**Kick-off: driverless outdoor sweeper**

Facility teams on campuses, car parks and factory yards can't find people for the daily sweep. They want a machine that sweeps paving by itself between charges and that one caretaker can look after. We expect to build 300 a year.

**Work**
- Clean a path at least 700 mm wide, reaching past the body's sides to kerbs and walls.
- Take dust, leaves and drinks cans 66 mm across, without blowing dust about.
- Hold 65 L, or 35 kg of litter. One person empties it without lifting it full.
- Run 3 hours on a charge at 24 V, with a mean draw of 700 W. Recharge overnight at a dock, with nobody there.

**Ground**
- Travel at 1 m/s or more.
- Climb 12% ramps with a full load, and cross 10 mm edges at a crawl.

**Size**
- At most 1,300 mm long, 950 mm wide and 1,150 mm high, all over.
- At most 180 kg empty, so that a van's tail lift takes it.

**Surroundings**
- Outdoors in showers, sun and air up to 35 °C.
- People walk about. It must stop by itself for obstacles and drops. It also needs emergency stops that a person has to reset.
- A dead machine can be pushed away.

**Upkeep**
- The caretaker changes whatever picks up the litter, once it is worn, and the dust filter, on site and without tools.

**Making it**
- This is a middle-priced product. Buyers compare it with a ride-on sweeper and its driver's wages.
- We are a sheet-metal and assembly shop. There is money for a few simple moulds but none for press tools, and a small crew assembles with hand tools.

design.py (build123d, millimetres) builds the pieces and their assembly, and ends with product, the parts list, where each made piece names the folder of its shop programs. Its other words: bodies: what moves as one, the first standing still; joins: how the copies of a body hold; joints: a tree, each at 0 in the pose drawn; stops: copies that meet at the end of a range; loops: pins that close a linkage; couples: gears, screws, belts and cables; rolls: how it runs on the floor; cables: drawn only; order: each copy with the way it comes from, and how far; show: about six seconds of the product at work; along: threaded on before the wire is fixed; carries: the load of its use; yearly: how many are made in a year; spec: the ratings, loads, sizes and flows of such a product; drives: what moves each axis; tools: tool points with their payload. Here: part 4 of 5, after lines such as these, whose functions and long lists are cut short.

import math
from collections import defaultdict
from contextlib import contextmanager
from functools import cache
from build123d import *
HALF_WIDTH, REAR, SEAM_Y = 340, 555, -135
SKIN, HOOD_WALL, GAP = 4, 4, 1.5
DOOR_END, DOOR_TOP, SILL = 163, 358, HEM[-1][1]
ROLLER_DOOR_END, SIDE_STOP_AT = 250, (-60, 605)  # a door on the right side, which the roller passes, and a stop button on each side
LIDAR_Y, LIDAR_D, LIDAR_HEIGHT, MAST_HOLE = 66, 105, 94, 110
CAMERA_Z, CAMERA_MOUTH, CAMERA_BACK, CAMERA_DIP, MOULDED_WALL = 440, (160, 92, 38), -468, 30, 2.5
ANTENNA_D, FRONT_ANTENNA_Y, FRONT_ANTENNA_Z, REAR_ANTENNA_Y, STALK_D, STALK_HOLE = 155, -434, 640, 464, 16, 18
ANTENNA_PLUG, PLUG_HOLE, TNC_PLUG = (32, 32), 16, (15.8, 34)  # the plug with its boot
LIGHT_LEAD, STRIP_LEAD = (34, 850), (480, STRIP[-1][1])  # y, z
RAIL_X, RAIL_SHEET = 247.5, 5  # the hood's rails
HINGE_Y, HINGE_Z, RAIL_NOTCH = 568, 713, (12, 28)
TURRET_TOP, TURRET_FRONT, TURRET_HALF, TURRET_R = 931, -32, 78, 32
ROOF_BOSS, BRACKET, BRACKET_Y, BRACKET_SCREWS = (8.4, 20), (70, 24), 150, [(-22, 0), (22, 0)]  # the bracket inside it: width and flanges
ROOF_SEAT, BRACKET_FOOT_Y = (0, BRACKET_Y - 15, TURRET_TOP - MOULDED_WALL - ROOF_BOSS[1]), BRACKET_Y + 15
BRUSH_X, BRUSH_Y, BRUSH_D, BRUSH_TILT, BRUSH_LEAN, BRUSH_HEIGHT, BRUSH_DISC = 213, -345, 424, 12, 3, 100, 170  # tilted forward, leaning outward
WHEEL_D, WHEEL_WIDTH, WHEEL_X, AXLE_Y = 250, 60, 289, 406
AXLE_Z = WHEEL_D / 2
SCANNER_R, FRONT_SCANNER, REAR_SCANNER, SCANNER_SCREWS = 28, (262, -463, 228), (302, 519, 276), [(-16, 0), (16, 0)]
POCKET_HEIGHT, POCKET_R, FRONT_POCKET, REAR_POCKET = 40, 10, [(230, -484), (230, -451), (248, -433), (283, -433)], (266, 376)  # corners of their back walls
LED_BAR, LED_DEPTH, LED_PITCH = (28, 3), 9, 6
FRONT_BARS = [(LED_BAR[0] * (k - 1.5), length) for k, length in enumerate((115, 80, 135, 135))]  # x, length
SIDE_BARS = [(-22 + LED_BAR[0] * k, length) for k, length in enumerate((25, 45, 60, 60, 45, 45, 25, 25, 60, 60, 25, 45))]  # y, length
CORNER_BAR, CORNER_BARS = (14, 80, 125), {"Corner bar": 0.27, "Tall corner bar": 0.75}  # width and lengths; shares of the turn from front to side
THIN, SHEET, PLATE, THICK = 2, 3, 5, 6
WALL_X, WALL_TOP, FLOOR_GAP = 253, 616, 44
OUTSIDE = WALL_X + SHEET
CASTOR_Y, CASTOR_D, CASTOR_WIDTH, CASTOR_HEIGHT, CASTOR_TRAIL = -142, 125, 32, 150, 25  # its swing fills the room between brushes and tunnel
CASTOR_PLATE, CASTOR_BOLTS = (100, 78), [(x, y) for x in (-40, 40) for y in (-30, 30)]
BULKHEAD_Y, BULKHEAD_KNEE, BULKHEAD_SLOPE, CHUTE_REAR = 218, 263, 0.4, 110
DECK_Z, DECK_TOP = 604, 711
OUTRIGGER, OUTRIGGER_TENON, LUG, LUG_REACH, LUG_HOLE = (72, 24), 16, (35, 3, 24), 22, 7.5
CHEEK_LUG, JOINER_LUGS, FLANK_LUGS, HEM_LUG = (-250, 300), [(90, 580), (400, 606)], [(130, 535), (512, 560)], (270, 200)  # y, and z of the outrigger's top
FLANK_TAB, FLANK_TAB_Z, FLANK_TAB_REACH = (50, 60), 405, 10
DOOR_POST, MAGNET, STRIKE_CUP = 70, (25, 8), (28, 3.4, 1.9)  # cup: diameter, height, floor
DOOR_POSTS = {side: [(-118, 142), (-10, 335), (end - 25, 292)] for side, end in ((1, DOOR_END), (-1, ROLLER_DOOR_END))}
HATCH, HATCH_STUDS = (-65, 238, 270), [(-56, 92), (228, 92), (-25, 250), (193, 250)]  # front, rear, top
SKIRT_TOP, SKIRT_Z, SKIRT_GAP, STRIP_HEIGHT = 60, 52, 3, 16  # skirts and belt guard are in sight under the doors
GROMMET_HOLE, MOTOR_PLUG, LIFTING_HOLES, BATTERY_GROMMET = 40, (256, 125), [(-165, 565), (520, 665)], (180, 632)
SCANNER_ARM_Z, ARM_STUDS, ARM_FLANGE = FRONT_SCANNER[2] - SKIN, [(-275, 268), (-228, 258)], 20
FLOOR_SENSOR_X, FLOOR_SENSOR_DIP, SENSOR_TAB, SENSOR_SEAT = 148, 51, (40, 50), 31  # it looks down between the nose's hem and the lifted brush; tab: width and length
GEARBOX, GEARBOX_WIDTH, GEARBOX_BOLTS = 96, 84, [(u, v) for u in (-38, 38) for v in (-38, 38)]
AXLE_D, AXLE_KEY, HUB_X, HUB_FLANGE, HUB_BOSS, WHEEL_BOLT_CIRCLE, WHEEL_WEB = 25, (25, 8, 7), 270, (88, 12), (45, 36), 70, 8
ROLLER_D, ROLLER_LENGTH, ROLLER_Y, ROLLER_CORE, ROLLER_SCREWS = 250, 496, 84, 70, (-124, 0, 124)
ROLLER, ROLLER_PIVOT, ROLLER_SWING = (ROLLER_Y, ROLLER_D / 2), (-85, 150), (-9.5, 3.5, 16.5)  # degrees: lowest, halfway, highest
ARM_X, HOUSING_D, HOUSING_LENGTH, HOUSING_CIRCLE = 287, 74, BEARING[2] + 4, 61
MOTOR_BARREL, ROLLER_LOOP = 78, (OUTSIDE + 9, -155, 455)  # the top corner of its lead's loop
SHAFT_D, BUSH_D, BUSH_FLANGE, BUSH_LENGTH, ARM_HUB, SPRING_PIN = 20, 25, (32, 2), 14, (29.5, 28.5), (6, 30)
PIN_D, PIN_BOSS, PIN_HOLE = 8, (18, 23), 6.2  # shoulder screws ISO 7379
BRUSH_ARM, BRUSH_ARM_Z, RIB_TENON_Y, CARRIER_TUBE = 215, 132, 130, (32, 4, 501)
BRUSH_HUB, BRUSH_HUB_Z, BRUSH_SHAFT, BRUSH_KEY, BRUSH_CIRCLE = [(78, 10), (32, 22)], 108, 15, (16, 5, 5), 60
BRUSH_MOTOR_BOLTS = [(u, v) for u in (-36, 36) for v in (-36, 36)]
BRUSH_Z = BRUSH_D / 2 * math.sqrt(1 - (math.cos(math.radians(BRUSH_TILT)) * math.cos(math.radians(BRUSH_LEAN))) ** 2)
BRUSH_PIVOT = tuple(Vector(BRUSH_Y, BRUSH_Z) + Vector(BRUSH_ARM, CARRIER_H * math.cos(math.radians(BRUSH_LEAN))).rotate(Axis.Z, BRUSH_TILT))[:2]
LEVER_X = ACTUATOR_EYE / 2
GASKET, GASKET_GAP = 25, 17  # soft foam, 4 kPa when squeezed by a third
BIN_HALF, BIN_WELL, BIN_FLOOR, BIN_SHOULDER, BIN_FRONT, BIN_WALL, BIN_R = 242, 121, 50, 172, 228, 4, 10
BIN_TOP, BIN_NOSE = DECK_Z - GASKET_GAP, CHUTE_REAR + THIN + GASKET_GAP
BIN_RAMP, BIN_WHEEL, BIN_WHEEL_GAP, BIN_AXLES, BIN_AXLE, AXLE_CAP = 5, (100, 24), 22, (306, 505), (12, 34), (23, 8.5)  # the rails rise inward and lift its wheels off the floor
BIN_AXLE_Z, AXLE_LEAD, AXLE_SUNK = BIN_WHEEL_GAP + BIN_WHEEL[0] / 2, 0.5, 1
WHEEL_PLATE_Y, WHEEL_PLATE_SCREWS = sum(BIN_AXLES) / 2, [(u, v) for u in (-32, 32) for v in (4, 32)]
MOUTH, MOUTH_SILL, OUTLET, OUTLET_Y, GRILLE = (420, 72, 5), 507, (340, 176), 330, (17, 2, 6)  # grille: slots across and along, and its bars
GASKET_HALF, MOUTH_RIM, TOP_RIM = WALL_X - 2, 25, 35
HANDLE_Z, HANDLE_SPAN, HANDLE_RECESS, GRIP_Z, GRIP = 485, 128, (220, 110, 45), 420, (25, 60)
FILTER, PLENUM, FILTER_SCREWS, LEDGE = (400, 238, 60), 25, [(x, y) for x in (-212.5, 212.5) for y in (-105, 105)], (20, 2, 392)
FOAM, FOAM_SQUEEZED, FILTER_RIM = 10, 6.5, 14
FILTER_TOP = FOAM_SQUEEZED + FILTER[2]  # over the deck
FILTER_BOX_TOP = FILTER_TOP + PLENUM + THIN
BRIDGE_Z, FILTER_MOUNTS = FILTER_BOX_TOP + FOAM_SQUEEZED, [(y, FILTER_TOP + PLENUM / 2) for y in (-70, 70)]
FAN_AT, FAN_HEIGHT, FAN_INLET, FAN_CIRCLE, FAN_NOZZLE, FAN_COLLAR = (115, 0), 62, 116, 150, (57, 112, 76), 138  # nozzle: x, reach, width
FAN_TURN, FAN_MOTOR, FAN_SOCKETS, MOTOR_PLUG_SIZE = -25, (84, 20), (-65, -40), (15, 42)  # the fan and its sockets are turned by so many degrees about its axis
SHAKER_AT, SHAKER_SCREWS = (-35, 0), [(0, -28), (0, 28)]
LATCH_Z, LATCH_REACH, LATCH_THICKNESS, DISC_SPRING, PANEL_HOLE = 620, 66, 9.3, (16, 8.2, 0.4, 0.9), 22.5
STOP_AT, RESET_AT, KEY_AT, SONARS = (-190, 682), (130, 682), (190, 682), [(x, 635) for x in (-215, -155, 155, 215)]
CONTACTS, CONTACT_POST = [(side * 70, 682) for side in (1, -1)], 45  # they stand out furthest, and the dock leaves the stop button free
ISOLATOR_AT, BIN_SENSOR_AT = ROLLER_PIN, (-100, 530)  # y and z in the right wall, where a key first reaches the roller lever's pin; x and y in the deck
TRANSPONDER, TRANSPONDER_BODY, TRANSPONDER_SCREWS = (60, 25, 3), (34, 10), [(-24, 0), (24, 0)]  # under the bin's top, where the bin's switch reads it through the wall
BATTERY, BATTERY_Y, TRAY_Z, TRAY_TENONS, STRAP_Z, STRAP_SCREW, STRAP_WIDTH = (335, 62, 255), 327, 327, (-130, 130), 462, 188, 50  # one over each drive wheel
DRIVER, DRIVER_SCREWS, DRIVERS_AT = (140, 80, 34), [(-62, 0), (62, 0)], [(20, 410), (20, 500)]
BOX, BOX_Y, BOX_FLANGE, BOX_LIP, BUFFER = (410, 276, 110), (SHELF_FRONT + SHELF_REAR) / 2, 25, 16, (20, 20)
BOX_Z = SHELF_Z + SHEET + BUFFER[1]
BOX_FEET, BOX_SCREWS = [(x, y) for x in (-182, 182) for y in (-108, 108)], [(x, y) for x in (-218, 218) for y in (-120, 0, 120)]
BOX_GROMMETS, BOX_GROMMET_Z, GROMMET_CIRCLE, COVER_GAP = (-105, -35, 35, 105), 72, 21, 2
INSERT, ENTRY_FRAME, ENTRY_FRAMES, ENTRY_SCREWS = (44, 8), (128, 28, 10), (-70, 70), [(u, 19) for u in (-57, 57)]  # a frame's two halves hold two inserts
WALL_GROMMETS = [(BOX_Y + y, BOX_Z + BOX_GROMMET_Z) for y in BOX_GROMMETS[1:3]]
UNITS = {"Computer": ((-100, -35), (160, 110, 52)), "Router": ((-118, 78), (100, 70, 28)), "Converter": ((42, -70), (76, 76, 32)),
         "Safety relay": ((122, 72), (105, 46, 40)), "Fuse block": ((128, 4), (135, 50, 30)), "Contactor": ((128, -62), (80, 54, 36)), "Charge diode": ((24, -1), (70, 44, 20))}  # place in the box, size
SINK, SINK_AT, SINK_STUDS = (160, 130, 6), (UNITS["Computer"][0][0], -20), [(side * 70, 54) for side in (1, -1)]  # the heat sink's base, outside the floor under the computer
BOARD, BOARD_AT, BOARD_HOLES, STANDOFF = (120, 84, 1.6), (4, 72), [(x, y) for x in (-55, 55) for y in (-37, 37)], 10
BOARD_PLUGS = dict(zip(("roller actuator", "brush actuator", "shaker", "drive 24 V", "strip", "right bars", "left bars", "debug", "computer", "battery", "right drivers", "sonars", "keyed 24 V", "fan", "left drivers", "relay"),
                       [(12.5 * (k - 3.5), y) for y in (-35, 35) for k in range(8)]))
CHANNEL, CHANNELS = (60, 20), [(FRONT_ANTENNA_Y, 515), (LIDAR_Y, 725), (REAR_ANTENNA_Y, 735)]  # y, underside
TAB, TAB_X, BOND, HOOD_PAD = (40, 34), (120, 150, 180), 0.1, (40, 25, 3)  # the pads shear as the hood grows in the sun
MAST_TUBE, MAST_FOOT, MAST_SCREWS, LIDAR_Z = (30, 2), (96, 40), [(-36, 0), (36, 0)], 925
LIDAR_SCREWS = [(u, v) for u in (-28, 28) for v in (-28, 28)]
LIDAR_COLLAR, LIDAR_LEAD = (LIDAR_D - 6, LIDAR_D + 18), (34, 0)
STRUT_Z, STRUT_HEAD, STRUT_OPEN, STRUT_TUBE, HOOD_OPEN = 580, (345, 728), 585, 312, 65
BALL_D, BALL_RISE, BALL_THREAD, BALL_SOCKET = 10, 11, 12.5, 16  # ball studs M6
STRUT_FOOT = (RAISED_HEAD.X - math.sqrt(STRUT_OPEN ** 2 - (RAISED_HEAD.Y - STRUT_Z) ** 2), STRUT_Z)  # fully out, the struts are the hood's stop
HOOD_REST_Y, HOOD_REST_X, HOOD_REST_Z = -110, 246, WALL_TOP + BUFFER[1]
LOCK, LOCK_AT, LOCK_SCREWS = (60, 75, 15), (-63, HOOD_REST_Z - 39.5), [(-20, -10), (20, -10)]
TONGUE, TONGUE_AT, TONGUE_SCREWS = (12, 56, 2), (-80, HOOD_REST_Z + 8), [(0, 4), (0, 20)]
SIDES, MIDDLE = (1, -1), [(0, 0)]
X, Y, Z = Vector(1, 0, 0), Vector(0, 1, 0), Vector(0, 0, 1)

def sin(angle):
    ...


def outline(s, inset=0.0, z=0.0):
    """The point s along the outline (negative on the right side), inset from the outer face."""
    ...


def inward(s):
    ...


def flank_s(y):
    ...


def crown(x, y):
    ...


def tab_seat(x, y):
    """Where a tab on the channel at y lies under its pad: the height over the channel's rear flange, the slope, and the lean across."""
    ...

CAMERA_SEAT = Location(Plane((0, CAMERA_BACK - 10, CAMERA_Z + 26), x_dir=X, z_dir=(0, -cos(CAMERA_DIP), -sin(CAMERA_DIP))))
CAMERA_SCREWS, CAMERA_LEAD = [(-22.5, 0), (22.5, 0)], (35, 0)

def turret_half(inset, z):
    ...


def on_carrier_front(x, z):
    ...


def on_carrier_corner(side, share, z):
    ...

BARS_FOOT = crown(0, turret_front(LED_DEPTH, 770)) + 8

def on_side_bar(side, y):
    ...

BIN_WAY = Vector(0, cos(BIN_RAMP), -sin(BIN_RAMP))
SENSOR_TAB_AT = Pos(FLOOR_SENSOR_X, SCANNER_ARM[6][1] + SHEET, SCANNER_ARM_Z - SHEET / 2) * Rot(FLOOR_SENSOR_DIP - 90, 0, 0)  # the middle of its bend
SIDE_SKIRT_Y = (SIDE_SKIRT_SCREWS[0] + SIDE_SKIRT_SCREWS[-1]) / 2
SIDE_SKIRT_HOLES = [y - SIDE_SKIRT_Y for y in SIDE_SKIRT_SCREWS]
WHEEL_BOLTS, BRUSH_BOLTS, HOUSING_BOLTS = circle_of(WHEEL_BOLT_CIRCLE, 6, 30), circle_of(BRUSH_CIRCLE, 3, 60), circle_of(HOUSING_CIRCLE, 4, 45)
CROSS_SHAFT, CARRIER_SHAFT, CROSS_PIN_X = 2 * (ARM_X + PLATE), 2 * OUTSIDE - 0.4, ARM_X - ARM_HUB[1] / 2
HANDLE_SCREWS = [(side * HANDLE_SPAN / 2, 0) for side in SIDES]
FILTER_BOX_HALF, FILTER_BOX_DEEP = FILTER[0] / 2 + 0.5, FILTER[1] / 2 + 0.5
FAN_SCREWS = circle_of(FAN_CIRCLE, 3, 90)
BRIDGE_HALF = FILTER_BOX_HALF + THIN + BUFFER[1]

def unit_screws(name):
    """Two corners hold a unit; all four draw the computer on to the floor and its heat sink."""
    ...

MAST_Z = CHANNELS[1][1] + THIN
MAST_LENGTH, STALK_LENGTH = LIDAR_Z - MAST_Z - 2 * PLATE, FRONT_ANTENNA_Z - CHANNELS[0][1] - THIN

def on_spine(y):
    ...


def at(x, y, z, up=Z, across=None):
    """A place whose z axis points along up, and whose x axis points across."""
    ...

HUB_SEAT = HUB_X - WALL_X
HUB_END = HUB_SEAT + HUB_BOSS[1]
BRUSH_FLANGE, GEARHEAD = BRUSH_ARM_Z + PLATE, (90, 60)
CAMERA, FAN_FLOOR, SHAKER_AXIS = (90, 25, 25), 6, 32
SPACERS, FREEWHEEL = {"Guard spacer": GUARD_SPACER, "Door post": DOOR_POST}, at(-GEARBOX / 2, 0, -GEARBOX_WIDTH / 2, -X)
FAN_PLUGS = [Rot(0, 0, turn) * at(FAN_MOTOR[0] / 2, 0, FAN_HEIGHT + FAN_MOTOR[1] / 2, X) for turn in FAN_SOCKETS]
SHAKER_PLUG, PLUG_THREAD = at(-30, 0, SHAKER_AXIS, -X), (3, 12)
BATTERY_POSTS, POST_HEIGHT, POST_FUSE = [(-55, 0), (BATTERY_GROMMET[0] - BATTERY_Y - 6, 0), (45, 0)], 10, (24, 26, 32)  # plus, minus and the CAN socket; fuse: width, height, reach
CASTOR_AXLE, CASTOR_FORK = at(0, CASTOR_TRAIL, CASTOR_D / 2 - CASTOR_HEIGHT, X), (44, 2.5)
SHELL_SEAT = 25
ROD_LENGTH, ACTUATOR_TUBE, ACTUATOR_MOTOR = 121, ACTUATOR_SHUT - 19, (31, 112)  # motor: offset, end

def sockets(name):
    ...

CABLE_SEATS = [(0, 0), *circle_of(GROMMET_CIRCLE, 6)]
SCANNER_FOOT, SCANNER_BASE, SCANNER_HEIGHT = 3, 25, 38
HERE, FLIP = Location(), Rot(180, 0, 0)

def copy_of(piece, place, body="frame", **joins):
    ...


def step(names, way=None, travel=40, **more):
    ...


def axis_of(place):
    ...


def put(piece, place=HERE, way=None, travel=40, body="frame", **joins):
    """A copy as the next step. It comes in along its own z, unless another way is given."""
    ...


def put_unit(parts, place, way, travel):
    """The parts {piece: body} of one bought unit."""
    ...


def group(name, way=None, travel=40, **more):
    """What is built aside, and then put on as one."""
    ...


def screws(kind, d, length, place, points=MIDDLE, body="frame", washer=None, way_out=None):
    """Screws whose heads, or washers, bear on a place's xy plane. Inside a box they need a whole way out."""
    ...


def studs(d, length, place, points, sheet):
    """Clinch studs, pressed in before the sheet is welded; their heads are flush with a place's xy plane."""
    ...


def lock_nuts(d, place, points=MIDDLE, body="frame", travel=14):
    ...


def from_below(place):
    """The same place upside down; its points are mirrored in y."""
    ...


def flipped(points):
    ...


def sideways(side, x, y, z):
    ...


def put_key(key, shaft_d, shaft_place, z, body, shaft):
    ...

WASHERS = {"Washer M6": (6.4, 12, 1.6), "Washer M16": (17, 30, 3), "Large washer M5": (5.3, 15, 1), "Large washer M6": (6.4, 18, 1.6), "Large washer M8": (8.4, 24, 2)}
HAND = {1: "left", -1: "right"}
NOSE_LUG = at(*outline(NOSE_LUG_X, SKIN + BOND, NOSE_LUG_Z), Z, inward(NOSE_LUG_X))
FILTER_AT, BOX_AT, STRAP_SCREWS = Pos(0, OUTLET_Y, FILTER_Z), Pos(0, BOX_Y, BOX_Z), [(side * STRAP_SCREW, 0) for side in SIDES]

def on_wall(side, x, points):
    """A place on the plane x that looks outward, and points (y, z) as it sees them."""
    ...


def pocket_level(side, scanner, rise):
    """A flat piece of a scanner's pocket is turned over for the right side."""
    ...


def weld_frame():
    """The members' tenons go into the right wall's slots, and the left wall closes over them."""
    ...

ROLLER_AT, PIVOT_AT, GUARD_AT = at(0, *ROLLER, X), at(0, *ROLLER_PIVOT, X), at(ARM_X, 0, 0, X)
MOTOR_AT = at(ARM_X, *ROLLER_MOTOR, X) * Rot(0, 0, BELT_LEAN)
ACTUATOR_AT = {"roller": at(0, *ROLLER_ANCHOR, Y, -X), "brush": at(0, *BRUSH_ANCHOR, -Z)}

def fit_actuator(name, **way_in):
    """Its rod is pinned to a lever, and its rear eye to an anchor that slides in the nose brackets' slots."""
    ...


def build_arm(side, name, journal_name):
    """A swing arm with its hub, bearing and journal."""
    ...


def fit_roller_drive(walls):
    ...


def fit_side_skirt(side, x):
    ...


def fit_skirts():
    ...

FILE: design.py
def fit_roller():
    """The roller is changed in these steps, by hand, through the right door, with the robot on its wheels."""
    with group("roller", -X, 2 * OUTSIDE):
        put("Roller tube", ROLLER_AT, body="roller")
        for side in SIDES:
            put("Roller half", ROLLER_AT * Rot(0, 0, 90 - 90 * side), Y * side, body="roller")
        screws("Cap screw", 6, 60, ROLLER_AT * at(SHELL_SEAT, 0, 0, X, Z), [(z, 0) for z in ROLLER_SCREWS], "roller")
        lock_nuts(6, ROLLER_AT * at(-SHELL_SEAT, 0, 0, -X, Z), [(z, 0) for z in ROLLER_SCREWS], "roller")
    with group("hatch", -X, 90):
        hatch = put("Hatch", Pos(-OUTSIDE - THIN, 0, 0))
        studs(5, 16, sideways(-1, OUTSIDE, SIDE_SKIRT_Y, SKIRT_Z), [(u, 0) for u in SIDE_SKIRT_HOLES], hatch)
        fit_side_skirt(-1, OUTSIDE + THIN)
    step([copy_of("Knurled nut M6", sideways(-1, OUTSIDE + THIN, *point)) for point in HATCH_STUDS], -X, 14)
    with group("lift arm", -X, 130):
        arm_hub = build_arm(-1, "Lift arm", "Idle journal")[0]
        screws("Button screw", 8, 16, sideways(-1, ARM_X, *ROLLER), body="roller", washer="Large washer M8")
    put("Detent pin", at(-CROSS_PIN_X, ROLLER_PIVOT[0], ROLLER_PIVOT[1] + ARM_HUB[0] / 2, Z, X), travel=40, body="swing", rests=arm_hub)


def travel_axle(side):
    return at(side * WALL_X, AXLE_Y, AXLE_Z, X * side, -Y)


def fit_running_gear():
    top = Pos(0, CASTOR_Y, CASTOR_HEIGHT)
    step([copy_of("Castor plate", top), copy_of("Castor fork", top, "castor fork"), copy_of("Castor wheel", top * CASTOR_AXLE, "castor wheel")], -Z, 140)
    screws("Cap screw", 8, 20, from_below(top * Pos(0, 0, -3)), CASTOR_BOLTS)
    step([copy_of("Lock nut M8", top * Pos(x, y, PLATE)) for x, y in CASTOR_BOLTS], path=[[0, 0, 50], [0, -220, 0]])
    for side in SIDES:
        axle, wheel = travel_axle(side), f"{HAND[side]} wheel"
        output = step([copy_of("Travel gearmotor", axle), copy_of("Travel output", axle, wheel), copy_of("Freewheel lever", axle * FREEWHEEL, f"{HAND[side]} freewheel")], -X * side, 90)[1]
        screws("Cap screw", 8, 16, axle * Pos(0, 0, SHEET), GEARBOX_BOLTS)
        put_key(AXLE_KEY, AXLE_D, axle, (HUB_SEAT + HUB_END) / 2, wheel, output)
        put("Wheel hub", axle * Pos(0, 0, HUB_SEAT), travel=70, body=wheel)
        put("Washer M16", axle * Pos(0, 0, HUB_END), body=wheel)
        put("Lock nut M16", axle * Pos(0, 0, HUB_END + WASHERS["Washer M16"][2]), body=wheel)
        flange = axle * Pos(0, 0, HUB_SEAT + HUB_FLANGE[1])
        put_unit({"Wheel rim": wheel, "Tyre": wheel}, flange, X * side, 90)
        screws("Cap screw", 8, 20, flange * Pos(0, 0, WHEEL_WEB), WHEEL_BOLTS, wheel)


BRUSH_AT = {side: Pos(side * BRUSH_X, BRUSH_Y, BRUSH_Z) * Rot(BRUSH_TILT, side * BRUSH_LEAN, 0) for side in SIDES}


def fit_side_brushes():
    with group("carrier", -Y, 260):
        tube = put("Carrier tube", at(0, *BRUSH_PIVOT, X), body="carrier")
        put("Brush lever", Pos(LEVER_X, 0, 0), X, 260, "carrier", weld=tube)
        for side in SIDES:
            seat = BRUSH_AT[side] * Pos(0, 0, BRUSH_ARM_Z)
            with group(f"{HAND[side]} brush arm", -axis_of(seat)):
                arm = put("Brush arm", seat, body="carrier", weld=tube)
                put("Arm rib", seat, -axis_of(seat), body="carrier", weld=[arm, tube])
        for side in SIDES:
            put("Pivot bush", sideways(side, CARRIER_TUBE[2] / 2 + BUSH_FLANGE[1], *BRUSH_PIVOT) * FLIP, X * side, 20, "carrier", press=tube)
    put("Carrier shaft", at(0, *BRUSH_PIVOT, X), travel=2 * OUTSIDE + 10)
    for side in SIDES:
        screws("Cap screw", 8, 16, sideways(side, OUTSIDE, *BRUSH_PIVOT), washer="Large washer M8")
    fit_actuator("brush", way=Z, travel=280)
    for side, place in BRUSH_AT.items():
        brush, up = f"{HAND[side]} brush", axis_of(place)
        output = put_unit({"Brush gearmotor": "carrier", "Brush output": brush}, place, up, 60)[1]
        screws("Cap screw", 6, 75, place * Pos(0, 0, BRUSH_FLANGE + GEARHEAD[1]), BRUSH_MOTOR_BOLTS, "carrier")
        lock_nuts(6, from_below(place * Pos(0, 0, BRUSH_ARM_Z)), BRUSH_MOTOR_BOLTS, "carrier")
        put_key(BRUSH_KEY, BRUSH_SHAFT, place, BRUSH_HUB_Z + BRUSH_HUB[1][1] / 2, brush, output)
        put("Brush hub", place * Pos(0, 0, BRUSH_HUB_Z), -up, body=brush)
        screws("Cap screw", 6, 16, from_below(place * Pos(0, 0, BRUSH_HUB_Z)), body=brush, washer="Large washer M6")


def fit_brush_discs():
    for side, place in BRUSH_AT.items():
        brush = f"{HAND[side]} brush"
        put("Side brush", place, -axis_of(place), 60, brush)
        screws("Cap screw", 6, 20, from_below(place * Pos(0, 0, BRUSH_HEIGHT - 4)), flipped(BRUSH_BOLTS), brush)


FAN_PLACE, SHAKER_PLACE = FILTER_AT * Pos(*FAN_AT, BRIDGE_Z + THIN) * Rot(0, 0, FAN_TURN), FILTER_AT * Pos(*SHAKER_AT, FILTER_BOX_TOP)
MOTOR_PLUGS = [place * Pos(0, 0, 2) for place in (*(FAN_PLACE * plug for plug in FAN_PLUGS), SHAKER_PLACE * SHAKER_PLUG)]  # the fan's supply and speed, and the shaker


def fit_air():
    put("Mouth gasket", at(0, CHUTE_REAR + THIN, MOUTH_SILL - MOUTH_RIM, Y, -X), travel=20, glue="Bulkhead-1")
    put("Top gasket", Pos(0, 0, DECK_Z - GASKET), -Z, 20, glue="Deck-1")
    step([copy_of("Filter post", FILTER_AT * Pos(*point)) for point in FILTER_SCREWS], Z, 15)
    put("Filter gasket", FILTER_AT, travel=200, glue="Deck-1")
    put("Filter", FILTER_AT * Pos(0, 0, FOAM_SQUEEZED), travel=200)
    with group("filter box", Z, 200):
        box = put("Filter box", FILTER_AT)
        for side in SIDES:
            end = put("Filter box end", FILTER_AT * at(0, side * FILTER_BOX_DEEP, FOAM_SQUEEZED, Y * side, X * -side), weld=box)
            put("Filter ledge", FILTER_AT * at(0, side * FILTER_BOX_DEEP, FILTER_TOP, X * -side, Y * -side), -Z, 90, weld=end)
        for side in SIDES:
            step([copy_of("Buffer", FILTER_AT * sideways(side, BRIDGE_HALF - BUFFER[1], *point)) for point in FILTER_MOUNTS], X * side, 22)
            lock_nuts(6, from_below(FILTER_AT * sideways(side, FILTER_BOX_HALF, 0, 0)), flipped(FILTER_MOUNTS), travel=20)
        step([copy_of("Shaker", SHAKER_PLACE), copy_of("Shaker weight", SHAKER_PLACE * at(0, 0, SHAKER_AXIS, X), "shaker weight")], Z, 20)
        screws("Button screw", 5, 8, from_below(SHAKER_PLACE * Pos(0, 0, -THIN)), SHAKER_SCREWS)
        put("Fan collar", FILTER_AT * Pos(*FAN_AT, FILTER_BOX_TOP), glue=box)
        with group("fan bridge", Z, 170):
            put("Fan bridge", FILTER_AT)
            put_unit({"Fan": "frame", "Impeller": "impeller"}, FAN_PLACE, Z, 20)
            screws("Button screw", 5, 8, from_below(FAN_PLACE * Pos(0, 0, -THIN)), flipped(FAN_SCREWS))
        for side in SIDES:
            screws("Cap screw", 6, 8, FILTER_AT * sideways(side, BRIDGE_HALF + THIN, 0, 0), FILTER_MOUNTS)
    step([copy_of("Knurled nut M6", FILTER_AT * Pos(*point, BRIDGE_Z + THIN)) for point in FILTER_SCREWS], Z, 14)
    for place in MOTOR_PLUGS:
        put("Motor plug", place, travel=12)


BATTERY_AT = {side: at(side * (OUTSIDE + BATTERY[1] / 2), BATTERY_Y, TRAY_Z + SHEET, Z, Y) for side in SIDES}
FUSE_AT = {side: place * Pos(*BATTERY_POSTS[0], BATTERY[2] + POST_HEIGHT) for side, place in BATTERY_AT.items()}
ISOLATOR_PLACE, SIDE_STOPS = sideways(-1, OUTSIDE, *ISOLATOR_AT), {side: sideways(side, HALF_WIDTH, *SIDE_STOP_AT) for side in SIDES}


def on_panel(x, z):
    return at(x, REAR, z, Y)


def fit_panel_unit(parts, place, sheet=SHEET):
    put_unit(parts, place, axis_of(place), 55)
    put("Panel nut", from_below(place * Pos(0, 0, -sheet)), travel=46)

def fit_electrics():
    """Gives the buffer on which the hood's left rail rests."""
    fit_panel_unit({"Bin switch": "frame"}, from_below(Pos(*BIN_SENSOR_AT, DECK_Z)))
    for side in SIDES:
        put("Battery", BATTERY_AT[side], X * side, 90)
        seat = sideways(side, OUTSIDE, BATTERY_Y, STRAP_Z)
        with group(f"{HAND[side]} strap", X * side, 90):
            strap = put("Battery strap", seat)
            put("Battery pad", seat * Pos(0, 0, BATTERY[1] + FOAM_SQUEEZED), -X * side, glue=strap)
        lock_nuts(6, seat * Pos(0, 0, THIN), STRAP_SCREWS)
        put("Post fuse", FUSE_AT[side])
        screws("Cap screw", 8, 16, FUSE_AT[side] * Pos(0, 0, SHEET))
    step([copy_of("Buffer", BOX_AT * Pos(x, y, -BUFFER[1])) for x, y in BOX_FEET], Z, 22)
    with group("electrics", Z, 240):
        box = put("Electrics box", BOX_AT)
        board, sink = BOX_AT * Pos(*BOARD_AT), BOX_AT * Pos(*SINK_AT)
        step([copy_of("Stand-off", board * Pos(*point), press=box) for point in BOARD_HOLES], -Z, 14)
        studs(5, 16, from_below(sink * Pos(0, 0, THIN)), flipped(SINK_STUDS), box)
        for side in SIDES:
            put("Electrics box end", BOX_AT * at(0, side * BOX[1] / 2, 0, Z, X * side), Y * side, weld=box)
        for side in SIDES:
            step([copy_of("Box grommet", BOX_AT * sideways(side, BOX[0] / 2, y, BOX_GROMMET_Z)) for y in BOX_GROMMETS], X * side, 10)
            for y in ENTRY_FRAMES:
                for turn in (180, 0):
                    half = BOX_AT * sideways(side, BOX[0] / 2, y, BOX_GROMMET_Z) * Rot(0, 0, turn)
                    put("Entry frame", half)
                    screws("Button screw", 4, 10, from_below(half * Pos(0, 0, -THIN)), flipped(ENTRY_SCREWS), way_out=[[-30 * side, 0, 0], [0, -y / 2, 0], [0, 0, 120]])
        put("Controller board", board * Pos(0, 0, STANDOFF), travel=115)
        screws("Cap screw", 3, 8, board * Pos(0, 0, STANDOFF + BOARD[2]), BOARD_HOLES)
        put("Heat sink", sink, -Z, 20)
        lock_nuts(5, from_below(sink * Pos(0, 0, -SINK[2])), flipped(SINK_STUDS))  # they keep it on the box when the computer is changed
        for name, (place, _) in UNITS.items():
            under = SINK[2] if name == "Computer" else 0
            put(name, BOX_AT * Pos(*place, THIN), travel=115)
            screws("Button screw", 4, 8 + under, from_below(BOX_AT * Pos(*place, -under)), flipped(unit_screws(name)))
    screws("Cap screw", 6, 8, BOX_AT * Pos(0, 0, THIN), BOX_FEET)
    lid = BOX_AT * Pos(0, 0, BOX[2] + COVER_GAP)
    with group("cover", Z, 120):
        cover = put("Electrics cover", lid)
        put("Cover gasket", from_below(lid), glue=cover)
    screws("Tapping screw", 4.2, 13, lid * Pos(0, 0, THIN), BOX_SCREWS)
    rests = {}
    for side in SIDES:
        step([copy_of("Wall grommet", sideways(side, OUTSIDE, *point)) for point in [*WALL_GROMMETS, BATTERY_GROMMET]], X * side, 10)
        rest = Pos(side * HOOD_REST_X, HOOD_REST_Y, WALL_TOP)
        rests[side] = put("Buffer", rest, travel=22)  # screwed out, it sets the hood's gap
        lock_nuts(6, from_below(rest * Pos(0, 0, -THICK)))
        for place in DRIVERS_AT:
            put("Motor driver", sideways(side, OUTSIDE, *place))
            lock_nuts(4, sideways(side, OUTSIDE + SHEET, *place), DRIVER_SCREWS)
    put("Hood lock", sideways(-1, -WALL_X, *LOCK_AT), Z, 80)
    screws("Button screw", 4, 10, sideways(1, OUTSIDE, *LOCK_AT), LOCK_SCREWS)
    panel = [({"Stop button": "frame", "Stop head": "stop head"}, STOP_AT), ({"Reset button": "frame", "Reset head": "reset head"}, RESET_AT), ({"Key switch": "frame", "Switch key": "key"}, KEY_AT),
             *(({"Contact post": "frame", "Charging contact": "frame"}, place) for place in CONTACTS), *(({"Sonar": "frame"}, place) for place in SONARS)]
    for parts, place in panel:
        fit_panel_unit(parts, on_panel(*place))
    step([copy_of("Isolator", ISOLATOR_PLACE), copy_of("Isolator key", ISOLATOR_PLACE, "isolator key")], path=[[145, 0, 0], [0, -480, 0]])
    put("Panel nut", ISOLATOR_PLACE)
    return rests[1]


def lug_place(side, y, z, inset=SKIN):
    s = side * flank_s(y - inward(flank_s(y)).Y * LUG_REACH)
    return at(*outline(s, inset + BOND, z), Z, inward(s))


def screw_lugs(side, lugs, inset=SKIN):
    for y, z in lugs:
        screws("Cap screw", 6, 12, Pos(side * (HALF_WIDTH - inset - LUG_REACH), y, z + LUG[1]), washer="Washer M6")


def scanner_seat(side, scanner):
    return Pos(side * scanner[0], *scanner[1:])


def fit_rear_scanners():
    """Each stands on a shelf of the frame, and comes out sideways when the flank is off."""
    for k, side in enumerate(SIDES, 1):
        back = put("Rear pocket back", pocket_level(side, REAR_SCANNER, POCKET_HEIGHT / 2), X * side, 90, glue=f"Rear pocket plate-{k}")
        put("Rear pocket roof", pocket_level(side, REAR_SCANNER, POCKET_HEIGHT + SKIN / 2), X * side, 90, glue=back)
        seat = scanner_seat(side, REAR_SCANNER)
        step([copy_of("Scanner", seat)], path=[[0, 0, 1], [side * 70, 0, 0]])
        screws("Button screw", 4, 10, from_below(seat * Pos(0, 0, -SHEET)), SCANNER_SCREWS)


FLOOR_SENSORS = {side: from_below(Pos((side - 1) * FLOOR_SENSOR_X, 0, 0) * SENSOR_TAB_AT * Pos(0, SENSOR_SEAT, -SHEET / 2)) for side in SIDES}


def fit_scanner_arms():
    for side in SIDES:
        with group(f"{HAND[side]} scanner arm", X * side, 200):
            put(f"{HAND[side].title()} scanner arm")
            fit_panel_unit({"Floor sensor": "frame"}, FLOOR_SENSORS[side])
        lock_nuts(5, *on_wall(side, OUTSIDE + SHEET, ARM_STUDS))


def fit_front_pocket(side, nose):
    with group(f"{HAND[side]} front pocket", (Y - X * side).normalized(), 60):
        floor = put("Front pocket plate", pocket_level(side, FRONT_SCANNER, -SKIN / 2), glue=nose)
        back = put("Front pocket back", pocket_level(side, FRONT_SCANNER, POCKET_HEIGHT / 2), Z, glue=floor)
        put("Front pocket plate", pocket_level(side, FRONT_SCANNER, POCKET_HEIGHT + SKIN / 2), Z, glue=[back, nose])


def fit_front_scanner(side):
    """It goes in through its slot, and is screwed through the pocket's floor to its arm."""
    seat = scanner_seat(side, FRONT_SCANNER)
    step([copy_of("Scanner", seat)], path=[[0, 0, 1], [side * 70, -70, 0]])
    screws("Button screw", 4, 14, from_below(seat * Pos(0, 0, -SKIN - SHEET)), SCANNER_SCREWS)


def fit_door(side, name, end):
    step([copy_of("Door post", sideways(side, OUTSIDE, *point)) for point in DOOR_POSTS[side]], X * side, 14)
    magnets = step([copy_of("Door magnet", sideways(side, OUTSIDE + DOOR_POST, *point)) for point in DOOR_POSTS[side]], X * side, 10)
    with group(f"{HAND[side]} door", X * side, 50):
        panel = put(name, sideways(side, HALF_WIDTH - SKIN, (SEAM_Y + end) / 2 - GAP / 4, (SILL + DOOR_TOP - GAP) / 2))
        for point, magnet in zip(DOOR_POSTS[side], magnets):
            put("Strike cup", sideways(side, HALF_WIDTH - SKIN - BOND, *point) * FLIP, travel=10, glue=panel, magnet=magnet)


def fit_lower_shell():
    """Nose, joiners and bands are one bonded shell. Each flank comes off by itself, for the wheel and the battery behind it."""
    with group("lower shell", Z, 640):
        nose = put("Nose")
        put("Panel lug", NOSE_LUG, Y, glue=nose)
        joiners = []
        for side in SIDES:
            fit_front_pocket(side, nose)
            put("Panel lug", lug_place(side, *CHEEK_LUG), -X * side, glue=nose)
            joiners.append(put(f"{HAND[side].title()} joiner", travel=340, glue=nose))
            for place in JOINER_LUGS:
                put("Panel lug", lug_place(side, *place, 2 * SKIN), -X * side, glue=joiners[-1])
        put("Light strip", travel=340, glue=joiners)
        for side, joiner in zip(SIDES, joiners):
            put(f"{HAND[side].title()} band", glue=joiner)
        for side in SIDES:
            fit_panel_unit({"Stop button": "frame", "Stop head": f"{HAND[side]} stop head"}, SIDE_STOPS[side], SKIN)
    screws("Cap screw", 6, 12, NOSE_LUG * Pos(LUG_REACH, 0, LUG[1]), washer="Washer M6")
    for side, name, end in ((1, "Door", DOOR_END), (-1, "Roller door", ROLLER_DOOR_END)):
        screw_lugs(side, [CHEEK_LUG, *JOINER_LUGS], 2 * SKIN)
        fit_front_scanner(side)
        hem_lug = from_below(lug_place(side, HEM_LUG[0], HEM_LUG[1] - THICK))
        with group(f"{HAND[side]} flank", path=[[0, FLANK_TAB_REACH + 4, 0], [side * 110, 0, 0]]):
            panel = put(f"{HAND[side].title()} flank")
            put("Flank tab", sideways(side, HALF_WIDTH - SKIN - BOND, SEAM_Y - FLANK_TAB_REACH + FLANK_TAB[0] / 2, FLANK_TAB_Z) * FLIP, glue=panel)
            for place in [*(lug_place(side, *point) for point in FLANK_LUGS), hem_lug]:
                put("Panel lug", place, -X * side, glue=panel)
        screw_lugs(side, FLANK_LUGS)
        screws("Cap screw", 6, 12, hem_lug * Pos(LUG_REACH - BOND, 0, LUG[1]), washer="Washer M6")
        fit_door(side, name, end)


STRUT_X, STRUT_WAY = RAIL_X + RAIL_SHEET + PIN_BOSS[1] + BALL_RISE, (Vector(0, *STRUT_HEAD) - Vector(0, *STRUT_FOOT)).normalized()


def fit_strut(side):
    """The ball studs stay in their bosses; a worn strut is unclipped from them with the hood propped open."""
    place = at(side * STRUT_X, *STRUT_FOOT, STRUT_WAY, X * side)
    parts = [copy_of(piece, place, f"{HAND[side]} {piece.lower()}") for piece in ("Strut rod", "Strut tube")]
    balls = [copy_of("Ball stud", sideways(side, STRUT_X - BALL_RISE, *point), body) for point, body in ((STRUT_FOOT, "frame"), (STRUT_HEAD, "hood"))]
    step([*parts, *balls], path=[[side * (BALL_THREAD + 2), 0, 0], [0, 0, 300]])


def fit_hood():
    front, middle, rear = (Pos(0, y, z) for y, z in CHANNELS)
    with group("hood frame", Z, 420):
        right = put("Hood rail", Pos(-RAIL_X - RAIL_SHEET, 0, 0), body="hood")
        channels = [put("Hood channel", place, X, body="hood", weld=right) for place in (front, middle, rear)]
        rails = {-1: right, 1: put("Hood rail", Pos(RAIL_X, 0, 0), X, body="hood", weld=channels)}
        for side in SIDES:
            put("Pin boss", sideways(side, RAIL_X + RAIL_SHEET, *STRUT_HEAD), body="hood", weld=rails[side])
        pads = []
        for name, channel, x, (y, _) in zip(("Front tab", "Middle tab", "Rear tab"), channels, TAB_X, CHANNELS):
            top, slope, lean = tab_seat(x, y)
            run = TAB[1] - HOOD_PAD[1] / 2 / math.hypot(1, slope)
            for side in SIDES:
                place = Pos(side * x, y + CHANNEL[0] / 2, top) * Rot(0, side * lean, 0)
                tab = put(name, place, Y, body="hood", weld=channel)
                pads.append(put("Hood pad", place * at(0, run, run * slope, Vector(0, -slope, 1).normalized()), body="hood", glue=tab))
        with group("mast", Z, 20):
            foot = put("Mast foot", Pos(0, LIDAR_Y, MAST_Z), body="hood")
            tube = put("Mast tube", Pos(0, LIDAR_Y, MAST_Z + PLATE + MAST_LENGTH / 2), body="hood", weld=foot)
            put("Lidar plate", Pos(0, LIDAR_Y, LIDAR_Z - PLATE), body="hood", weld=tube)
            put("Lidar", Pos(0, LIDAR_Y, LIDAR_Z), body="hood")
            screws("Cap screw", 5, 12, from_below(Pos(0, LIDAR_Y, LIDAR_Z - PLATE)), LIDAR_SCREWS, "hood")
        screws("Cap screw", 6, 8, from_below(middle), MAST_SCREWS, "hood")
        tongue = sideways(-1, -RAIL_X, *TONGUE_AT)
        put("Lock tongue", tongue, body="hood")
        screws("Button screw", 4, 6, tongue * Pos(0, 0, TONGUE[2]), TONGUE_SCREWS, "hood")
    for side in SIDES:
        put("Shoulder screw 8x10", sideways(side, WALL_X, HINGE_Y, HINGE_Z) * FLIP, travel=24)
        put("Nut M6", sideways(side, OUTSIDE, HINGE_Y, HINGE_Z), travel=12)
        fit_strut(side)
    with group("hood", Z, 690):
        hood = put("Hood", body="hood", glue=pads)
        with group("camera", Y, 80):
            put("Camera bezel", body="hood", glue=hood)
            put("Camera", CAMERA_SEAT, -Y, 70, "hood")
            screws("Cap screw", 3, 8, from_below(CAMERA_SEAT * Pos(0, 0, -MOULDED_WALL)), CAMERA_SCREWS, "hood")
        with group("lights", Z, 40):
            carrier = put("Light carrier", body="hood", glue=hood)
            for x, length in FRONT_BARS:
                put(f"Light bar {length}", on_carrier_front(x, BARS_FOOT), travel=12, body="hood", glue=carrier)
            for side in SIDES:
                for name, share in CORNER_BARS.items():
                    put(name, on_carrier_corner(side, share, BARS_FOOT), travel=12, body="hood", glue=carrier)
                for y, length in SIDE_BARS:
                    put(f"Light bar {length}", on_side_bar(side, y), travel=12, body="hood", glue=carrier)
        put("Rear antenna", on_spine(REAR_ANTENNA_Y) * Pos(0, 0, BOND), body="hood", glue=hood)
        with group("turret", Z, 190):
            roof = put("Turret roof", body="hood")
            put("Lidar collar", from_below(Pos(0, LIDAR_Y, TURRET_TOP - MOULDED_WALL)), body="hood", glue=roof)
            put("Turret window", way=-Z, body="hood", glue=roof)
            put("Turret bracket", way=-Z, body="hood")
            screws("Tapping screw", 4.2, 13, from_below(Pos(ROOF_SEAT) * Pos(0, 0, -THIN)), BRACKET_SCREWS, "hood")
        screws("Tapping screw", 4.2, 13, from_below(on_spine(BRACKET_FOOT_Y) * Pos(0, 0, -HOOD_WALL - BOND)), BRACKET_SCREWS, "hood")
    with group("front antenna", Z, 130):  # turned until its plug finds the hole, then clamped from below
        put("Antenna stalk", front * Pos(0, 0, THIN + STALK_LENGTH / 2), body="hood")
        put("Front antenna", Pos(0, FRONT_ANTENNA_Y, FRONT_ANTENNA_Z), travel=20, body="hood")
        put("Antenna plug", Pos(ANTENNA_PLUG[0], FRONT_ANTENNA_Y + ANTENNA_PLUG[1], FRONT_ANTENNA_Z + 14), -Z, body="hood")
    screws("Cap screw", 8, 16, from_below(front), body="hood")


BIN_WHEELS = {f"{end} {HAND[side]} bin wheel": sideways(side, BIN_WELL + SHEET + 1 + BIN_WHEEL[1] / 2, y, BIN_AXLE_Z) for end, y in zip(("front", "rear"), BIN_AXLES) for side in SIDES}
BIN_TRAVEL = BIN_WHEEL_GAP / sin(BIN_RAMP)  # down the rails, until its wheels stand on the floor and it rolls away


def fit_bin():
    with group("bin", path=[list(BIN_WAY * BIN_TRAVEL), [0, REAR - BIN_NOSE - BIN_TRAVEL + 60, 0]]):
        put("Bin", body="bin")
        handle = at(0, REAR - HANDLE_RECESS[2], HANDLE_Z, Y)
        inside = from_below(handle * Pos(0, 0, -BIN_WALL))
        through_top = [[0, -100, 0], [0, 0, 150]]
        step([copy_of("Handle plate", inside, "bin")], path=through_top)
        put("Bin handle", handle, body="bin")
        screws("Cap screw", 6, 16, inside * Pos(0, 0, THIN), HANDLE_SCREWS, "bin", way_out=through_top)
        top = Pos(*BIN_SENSOR_AT, BIN_TOP)
        under, down_and_out = from_below(top * Pos(0, 0, -BIN_WALL)), [[0, 0, -20], *through_top]
        step([copy_of("Bin transponder", under, "bin")], path=down_and_out)
        screws("Button screw", 4, 14, top, TRANSPONDER_SCREWS, "bin")
        step([copy_of("Lock nut M4", under * Pos(*point, TRANSPONDER[2]), "bin") for point in TRANSPONDER_SCREWS], path=down_and_out)
        for side in SIDES:
            seat = sideways(side, BIN_WELL, WHEEL_PLATE_Y, BIN_AXLE_Z)
            with group(f"{HAND[side]} wheel plate", X * side, 140):
                plate = put("Wheel plate", seat, body="bin")
                axles = [put("Bin axle", sideways(side, BIN_WELL + AXLE_SUNK + BIN_AXLE[1] / 2, y, BIN_AXLE_Z), body="bin", weld=plate) for y in BIN_AXLES]
            screws("Button screw", 6, 20, from_below(seat * Pos(0, 0, -BIN_WALL)), flipped(WHEEL_PLATE_SCREWS), "bin", "Large washer M6")
            lock_nuts(6, seat * Pos(0, 0, SHEET), WHEEL_PLATE_SCREWS, "bin")
            for end, axle in zip(("front", "rear"), axles):
                wheel = f"{end} {HAND[side]} bin wheel"
                put("Bin wheel", BIN_WHEELS[wheel], body=wheel)
                put("Axle cap", BIN_WHEELS[wheel] * Pos(0, 0, BIN_WHEEL[1] / 2 + 0.5), travel=10, body="bin", press=axle)
    pivot = at(0, REAR, LATCH_Z, Y, -X)
    put("Bin latch", pivot, body="bin latch")
    put("Disc spring", pivot * Pos(0, 0, LATCH_THICKNESS - 0.15), travel=10)
    put("Shoulder screw 8x10", pivot, travel=24)
    step([copy_of("Nut M6", from_below(pivot * Pos(0, 0, -SHEET)))], path=[[0, -14, 0], [0, 0, 200]])


WALLS = weld_frame()
fit_skirts()
fit_rear_scanners()
fit_running_gear()
fit_roller_drive(WALLS)
fit_roller()
fit_side_brushes()
fit_scanner_arms()
HOOD_REST = fit_electrics()
fit_air()
fit_bin()
fit_lower_shell()
fit_hood()
fit_brush_discs()


# ---------------------------------------------------------------- cables
# Rails
#   25.6 V, 100 A   two batteries in series, each with a fuse on its plus post -> isolator -> the fuse block's first bar; with the isolator off all is dead
#   25.6 V, 100 A   first bar -> contactor -> second bar -> branch fuses -> drivers, fan, and the controller's bridges
#   25.6 V, 10 A    first bar -> branch fuse -> key switch -> third bar -> converter, safety relay and controller, which stay on through a stop
#   12 V, 10 A      converter -> computer and router; the router feeds lidar, scanners and antennas through their leads, 20 W of its 60
#   5 V, 3.3 V      the controller's own regulators -> processor, CAN, sonars and floor sensors
#   charging, 30 A  plus contact -> charge diode -> branch fuse -> first bar; the diode keeps the contacts dead
# Loads
#   travel motors, 13 A and 28 A peak   upper driver on their side; one cable holds phases, brake, Hall sensors and encoder
#   roller motor, 21 A and 51 A peak    lower left driver, its two channels in parallel for 60 A;  side brush motors, 5 A and 10 A peak: lower right driver
#   actuators, 2 A each                 H-bridges on the controller, which runs them from end switch to end switch: in to lift, out to let the brushes float
#   shaker, 1.3 A, and lights, 1 A      switches on the controller;  fan, 7 A: its own driver
#   drivers, batteries, computer        CAN from the controller;  camera: USB from the computer;  sonars and floor sensors: one addressed serial line of the controller
# Emergency stop, which a person resets
#   three stop buttons, hood lock and bin switch   two channels each into the safety relay, past computer and router; the controller reads its state
#   the two side buttons share one of the relay's four inputs, in series
#   the relay stops the drives in two ways: it drops the contactor, whose mirror contact it watches, and the drivers' safe-torque-off inputs; the brakes close
#   only the reset button closes it again;  the hood lock's solenoid, 0.2 A, lets go in a stop and with the key off
# Obstacle stop, which clears by itself; it is not safety-rated
#   scanners, lidar and camera   into the computer, which shapes its fields by speed, turn, wall following and docking; it slows, stops, and goes on when the field is clear
#   floor sensors and sonars     into the controller, which brakes at a drop, at a thing on the floor, at a travel motor's stall current, and when the computer falls silent
# A cable holds all the cores of its load and is fitted made up; most plugs, and the ties and clips that hold it to the frame, are left off
CABLES = []
FUSE_WAYS = ("from isolator", "minus", "to contactor", "from contactor", "left travel", "right travel", "left brushes", "right brushes", "fan", "drive 24 V",
             "charge plus", "charge minus", "to key", "from key", "converter", "relay", "keyed 24 V")


def cable(d, colour, *corners, bend=3.2):
    """A cable round corners (x, y, z) on the frame, or (x, y, z, body); the radius of its bends is given in diameters."""
    points, bodies = [Vector(*corner[:3]) for corner in corners], [corner[3] if len(corner) > 3 else "frame" for corner in corners]
    ways = [(b - a).normalized() for a, b in zip(points, points[1:])]
    through = [(bodies[0], points[0], ways[0])]
    for body, point, before, after in zip(bodies[1:], points[1:], ways, ways[1:]):
        lead = max(bend * d * math.tan(math.radians(before.get_angle(after)) / 2), 1)
        through += [(body, point - before * lead, before), (body, point + after * lead, after)]
    through.append((bodies[-1], points[-1], ways[-1]))
    CABLES.append({"d": d, "finish": f"{colour} rubber", "through": [[body, list(point), list(way)] for body, point, way in through]})


def socket(name, k=0):
    """Socket k of a unit in the box, or the controller's plug of that name."""
    if name in BOARD_PLUGS:
        return BOARD_AT[0] + BOARD_PLUGS[name][0], BOX_Y + BOARD_AT[1] + BOARD_PLUGS[name][1], BOX_Z + STANDOFF + BOARD[2]
    (x, y), size = UNITS[name]
    return x + sockets(name)[k][0], BOX_Y + y + sockets(name)[k][1], BOX_Z + THIN + size[2] - 0.5


def fuse_way(name):
    return socket("Fuse block", FUSE_WAYS.index(name))


def link(d, colour, start, end, rise=88):
    cable(d, colour, start, (*start[:2], BOX_Z + rise), (*end[:2], BOX_Z + rise), end)


def lead(d, colour, start, grommet, turn_x, *corners):
    """From a socket out through a grommet (side, number, seat) to its first corner, turn_x from the middle, and on. The middle two grommets face those in the wall."""
    side, k, seat = grommet
    y, z = BOX_Y + BOX_GROMMETS[k] + CABLE_SEATS[seat][0], BOX_Z + BOX_GROMMET_Z + CABLE_SEATS[seat][1]
    cable(d, colour, start, (*start[:2], z), (side * (BOX[0] / 2 - 8 - 2.5 * d), y, z), (side * turn_x, y, z), *corners)


def driver_port(side, k, rise, end=-1):
    """The last two corners of a cable into the front (or rear) end of a driver."""
    y, z = DRIVERS_AT[k]
    face = y + end * (DRIVER[0] / 2 - 17)
    return (side * (OUTSIDE + 15), face + end * 42, z + rise), (side * (OUTSIDE + 15), face, z + rise)


def behind_panel(place, depth, reach):
    """The last two corners of a cable into the back of a unit in the rear panel."""
    return (place[0], REAR - depth - reach, place[1]), (place[0], REAR - depth, place[1])


def on(place, point, body="frame"):
    return *(place * Pos(*point)).position, body


def battery_post(side, k, rise):
    """The last two corners of a cable on to a battery's post."""
    return [on(BATTERY_AT[side], (*BATTERY_POSTS[k], BATTERY[2] + POST_HEIGHT + up)) for up in (rise, 0)]


BATTERY_LEAD_Z, PLUS_LEAD_Y, MINUS_LEAD_Y = BATTERY_GROMMET[1] - 5, BATTERY_GROMMET[0] + 7, BATTERY_Y + BATTERY_POSTS[1][0]


def plus_lead(side):
    """The first two corners of a lead from a post fuse to the grommet in the wall, away from the strut."""
    width, height, reach = POST_FUSE
    start = on(FUSE_AT[side], (-reach - width / 2, 0, height - 6))
    return start, (start[0], PLUS_LEAD_Y, BATTERY_LEAD_Z)


def minus_lead(side):
    """The last two corners of a lead from the grommet in the wall on to a minus post."""
    return battery_post(side, 1, BATTERY_LEAD_Z - FUSE_AT[side].position.Z)


def into_plug(place, reach):
    """The last two corners of a cable into a motor plug."""
    return [on(place, (0, 0, MOTOR_PLUG_SIZE[1] + out)) for out in (reach, 0)]


def past_filter(side, lane):
    """Up from the box, over the chute, and between the wall and the fan's bridge."""
    x, z = side * (231 + 6 * (lane % 3)), 640 + 7 * (lane // 3) + 2 * (lane % 3)
    return (side * (234 + 3 * (lane % 3)), -62 + 7 * (lane // 3), 538), (side * 222, -20, z - 50), (x, 150, z), (x, 462, z)


def wire_supply():
    terminals = [[on(ISOLATOR_PLACE, (u, 0, z)) for z in (-110, -54)] for u in (-13, 13)]
    cable(9, "red", *plus_lead(1), (200, PLUS_LEAD_Y, BATTERY_LEAD_Z), (-200, MINUS_LEAD_Y, BATTERY_LEAD_Z), *minus_lead(-1))  # the series link
    cable(9, "red", *plus_lead(-1), (-200, PLUS_LEAD_Y, BATTERY_LEAD_Z), (-200, 50, 616), (-241, -20, 520), (-241, -59, 440), (-241, -59, 335), (-146, -72, 335), *terminals[0])
    lead(9, "red", fuse_way("from isolator"), (-1, 0, 5), 247, (-236, -283, 400), (-228, -273, 350), (-135, ISOLATOR_AT[0] - 53, ISOLATOR_AT[1] + 20), *terminals[1])
    lead(9, "black", fuse_way("minus"), (1, 2, 2), 244, (247, -140, 545), (247, -10, 545), (200, 50, 616), (200, MINUS_LEAD_Y, BATTERY_LEAD_Z), *minus_lead(1))
    link(9, "red", fuse_way("to contactor"), socket("Contactor", 8), 96)
    link(9, "red", socket("Contactor", 9), fuse_way("from contactor"), 84)
    link(5, "red", socket("Charge diode", 6), fuse_way("charge plus"), 76)
    link(5, "red", fuse_way("converter"), socket("Converter", 0))
    link(4, "red", fuse_way("relay"), socket("Safety relay", 2), 94)
    link(5, "red", fuse_way("drive 24 V"), socket("drive 24 V"), 100)
    link(4, "red", fuse_way("keyed 24 V"), socket("keyed 24 V"), 82)
    for k, end in enumerate((socket("Computer", 18), socket("Router", 10)), 2):
        link(4, "yellow", socket("Converter", k), end, 80 + 4 * k)
    for way, seat, lane, shift in (("to key", 2, 3, 4), ("from key", 4, 6, -4)):
        lead(5, "red", fuse_way(way), (1, 3, seat), 236, *past_filter(1, lane), *behind_panel((KEY_AT[0] + shift, KEY_AT[1]), 47, 22))
    for k, (place, colour, start) in enumerate(zip(CONTACTS, ("red", "black"), (socket("Charge diode", 1), fuse_way("charge minus")))):
        lead(5, colour, start, (1, 3, 5 + k), 238, *past_filter(1, k), (200, 484 + 6 * k, 655), *behind_panel(place, 30, 40 - 6 * k))

def wire_drives():
    for n, side in enumerate(SIDES):
        lead(8, "black", fuse_way(f"{HAND[side]} travel"), (side, 2, 1), 288, *driver_port(side, 1, 22))
        lead(8, "black", fuse_way(f"{HAND[side]} brushes"), (side, 2, 6), 288, *driver_port(side, 0, 22))
        for start, colour, seat, rise in ((socket(f"{HAND[side]} drivers"), "grey", 0, 4), (socket("Safety relay", 4 + 2 * n), "orange", 3, 34)):  # CAN and safe torque off
            lead(4, colour, start, (side, 2, seat), 304, *driver_port(side, 1, rise))
        for colour, rise in (("grey", -28), ("orange", -14)):
            cable(4, colour, *driver_port(side, 1, rise)[::-1], *driver_port(side, 0, 12 + rise if colour == "orange" else 34))
        cable(9, "orange", *driver_port(side, 1, -22, 1)[::-1], (side * 300, 128, 400), (side * 300, 128, 314), (side * 300, 250, 314), (side * 300, 250, MOTOR_PLUG[1]), (side * (WALL_X + 10), *MOTOR_PLUG))
        lead(4, "grey", socket("battery"), (side, 1, 2), 318, (side * 318, -120, 530), (side * 320, 20, 632), (side * 318, 330, 636), *battery_post(side, 2, 30))
    x, y, z = driver_port(1, 0, -30)[1]  # the roller motor's lead lies in a loop along the wall, which rolls as the arm swings
    into_motor = [on(MOTOR_AT, (0, MOTOR_BARREL / 2 + reach, ROLLER_LOOP[0] - ARM_X), "swing") for reach in (75, 0)]
    cable(9, "orange", (x, y, z), (x, y - 22, z), (*ROLLER_LOOP, "swing"), *into_motor, bend=4.4)
    for side, rise, way in ((1, -14, [(-290, -350, 470), (150, -350, 470)]), (-1, -28, [(-290, -350, 420)])):
        cable(7, "orange", *driver_port(-1, 0, rise)[::-1], *way, on(BRUSH_AT[side], (0, 0, 390), "carrier"), on(BRUSH_AT[side], (0, 0, BRUSH_FLANGE + 158), "carrier"))
    offset, end = ACTUATOR_MOTOR
    lead(5, "black", socket("roller actuator"), (1, 0, 6), 230, (228, -270, 400), (228, -260, 355), (110, -200, 355), *(on(ACTUATOR_AT["roller"], (0, offset, end + reach), "roller actuator") for reach in (50, 0)))
    lead(5, "black", socket("brush actuator"), (1, 0, 4), 230, (230, -365, 490), (60, -396, 490), *(on(ACTUATOR_AT["brush"], (0, offset, 14 - reach), "brush actuator") for reach in (100, 0)))
    for d, colour, start, seat, plug in ((6, "black", fuse_way("fan"), 1, MOTOR_PLUGS[0]), (3, "grey", socket("fan"), 0, MOTOR_PLUGS[1])):
        corners = into_plug(plug, 62)
        lead(d, colour, start, (1, 3, seat), 238, *past_filter(1, 4 + seat)[:2], (corners[0][0] + 12, 150, 690), *corners)
    lead(5, "black", socket("shaker"), (-1, 0, 2), 238, (-238, -280, 550), (-238, -50, 570), (-180, 40, 650), (-160, 190, 725), *into_plug(MOTOR_PLUGS[2], 30))


def wire_stop_circuit():
    link(4, "orange", socket("Safety relay", 0), socket("Contactor", 1), 102)
    link(4, "grey", socket("Safety relay", 1), socket("relay"))
    lead(4, "orange", socket("Safety relay", 3), (-1, 3, 0), 238, *past_filter(-1, 6), *behind_panel(STOP_AT, 47, 22))
    for side, k in ((1, 10), (-1, 5)):
        lead(4, "orange", socket("Safety relay", k), (side, 1, 3), 280, (side * 275, -100, 580), *(on(SIDE_STOPS[side], (0, 0, -47 - reach)) for reach in (20, 0)))
    lead(4, "orange", socket("Safety relay", 7), (1, 3, 3), 236, *past_filter(1, 2), (200, 476, 670), *behind_panel(RESET_AT, 47, 22))
    lead(4, "orange", socket("Safety relay", 8), (1, 2, 4), 240, (245, BOX_Y + 25, LOCK_AT[1] - 22), (245, LOCK_AT[0] - LOCK[0] / 2, LOCK_AT[1] - 22))
    lead(4, "orange", socket("Safety relay", 9), (-1, 0, 3), 246, (-246, -300, 545), *past_filter(-1, 8), (-222, 474, 672), (BIN_SENSOR_AT[0], 474, 660), (*BIN_SENSOR_AT, DECK_Z + 56), (*BIN_SENSOR_AT, DECK_Z + 30))


def wire_sensors():
    link(5, "blue", socket("Computer", 1), socket("Router", 8))
    link(4, "grey", socket("Computer", 19), socket("computer"), 102)
    for n, side in enumerate(SIDES):  # a scanner's one lead holds its data and its supply
        x, y, z = FRONT_SCANNER
        lead(4, "blue", socket("Router", n), (side, 1, 4), 300, (side * 300, -390, 410), (side * x, y, z + 110), (side * x, y, z + SCANNER_HEIGHT))
        x, y, z = REAR_SCANNER
        lead(4, "blue", socket("Router", 2 + n), (side, 1, 0), 325, (side * 325, -150, 400), (side * 325, y, 400), (side * x, y, z + 85), (side * x, y, z + SCANNER_HEIGHT))
        lead(3, "grey", socket("sonars"), (side, 0, 5 - n), 234, (side * 234, -340, 450), (side * 140, -345, 400), (side * 140, -420, 300), *(on(FLOOR_SENSORS[side], (0, 0, -30 - reach)) for reach in (25, 0)))
    lead(4, "grey", socket("sonars"), (-1, 0, 0), 242, (-242, -270, 545), *past_filter(-1, 7), *behind_panel((SONARS[0][0] - 4, SONARS[0][1]), 30, 30))
    for (a, z), (b, _) in zip(SONARS, SONARS[1:]):
        cable(3, "grey", *behind_panel((a + 4, z + 4), 30, 12)[::-1], *behind_panel((b - 4, z + 4), 30, 12))
    lead(3, "black", socket("strip"), (-1, 1, 1), 312, (-312, -140, 540), (-312, 10, 560), (-312, 70, 652), (-312, STRIP_LEAD[0] - 40, 652), (-305, *STRIP_LEAD), (SKIN - HALF_WIDTH, *STRIP_LEAD))
    plug, lidar = (ANTENNA_PLUG[0], FRONT_ANTENNA_Y + ANTENNA_PLUG[1]), (LIDAR_LEAD[0], LIDAR_Y + LIDAR_LEAD[1])
    under_hood = [(4, socket("Router", 4), 190, [(-90, 140, 765), (20, LIDAR_Y + 34, 770), (*lidar, 830), (*lidar, LIDAR_Z)]),  # each with the y at which it leaves the rail
                  (4, socket("Router", 5), 150, [(-205, 20, 712), (-150, -300, 600), (*plug, 570), (*plug, FRONT_ANTENNA_Z + 14 - TNC_PLUG[1])]),
                  (4, socket("Computer", 3), 150, [(-212, 20, 705), (-150, -300, 580), (35, -385, 500), *(on(CAMERA_SEAT, (*CAMERA_LEAD, -reach))[:3] for reach in (50, 0))]),
                  (6, socket("Router", 6), 492, [(-150, 492, 720), (-70, 520, 745), (-50, 490, 772), (0, REAR_ANTENNA_Y, 768), (0, REAR_ANTENNA_Y, crown(0, REAR_ANTENNA_Y) - 16)]),
                  *((3, socket(f"{HAND[side]} bars"), 178 + 4 * side, [(side * 36, 115, 760), (side * 36, LIGHT_LEAD[0], 762), (side * 36, *LIGHT_LEAD), (side * turret_half(LED_DEPTH, LIGHT_LEAD[1]), *LIGHT_LEAD)]) for side in SIDES)]
    for lane, (d, start, leave, corners) in enumerate(under_hood):  # a slack bight by the hinge, then forward under the hood
        *way, (x, _, z) = past_filter(-1, lane)
        back, top = REAR - 14 - 7 * (lane // 3), 726 - 7 * (lane // 3)
        lead(d, "black", start, (-1, 3, lane + 1), 236, *way, (x, back, z), *[(*corner, "hood") for corner in [(x, back, top), (x, leave, top), *corners]])
    for side in SIDES:  # jumpers from each side's bars round the corner; the right ones go on to the front bars
        bars = [(on_side_bar(side, SIDE_BARS[0][0]), LED_BAR[0]), *((on_carrier_corner(side, share, BARS_FOOT), CORNER_BAR[0]) for share in reversed(CORNER_BARS.values())), (on_carrier_front(FRONT_BARS[0][0], BARS_FOOT), LED_BAR[0])]
        for pair in list(zip(bars, bars[1:]))[:3 if side < 0 else 2]:
            for colour, rise in (("red", 17), ("black", 20)):  # 24 V and its return
                cable(1.5, colour, *(on(place, (way * width / 2, rise, LED_BAR[1] / 2), "hood") for (place, width), way in zip(pair, (-side, side))))


wire_supply()
wire_drives()
wire_stop_circuit()
wire_sensors()

# ---------------------------------------------------------------- the product
STEEL, BLACK, SATIN, GREY = "mild steel S235", "black plastic", "#1c1c1e paint", "#4a4b4e paint"
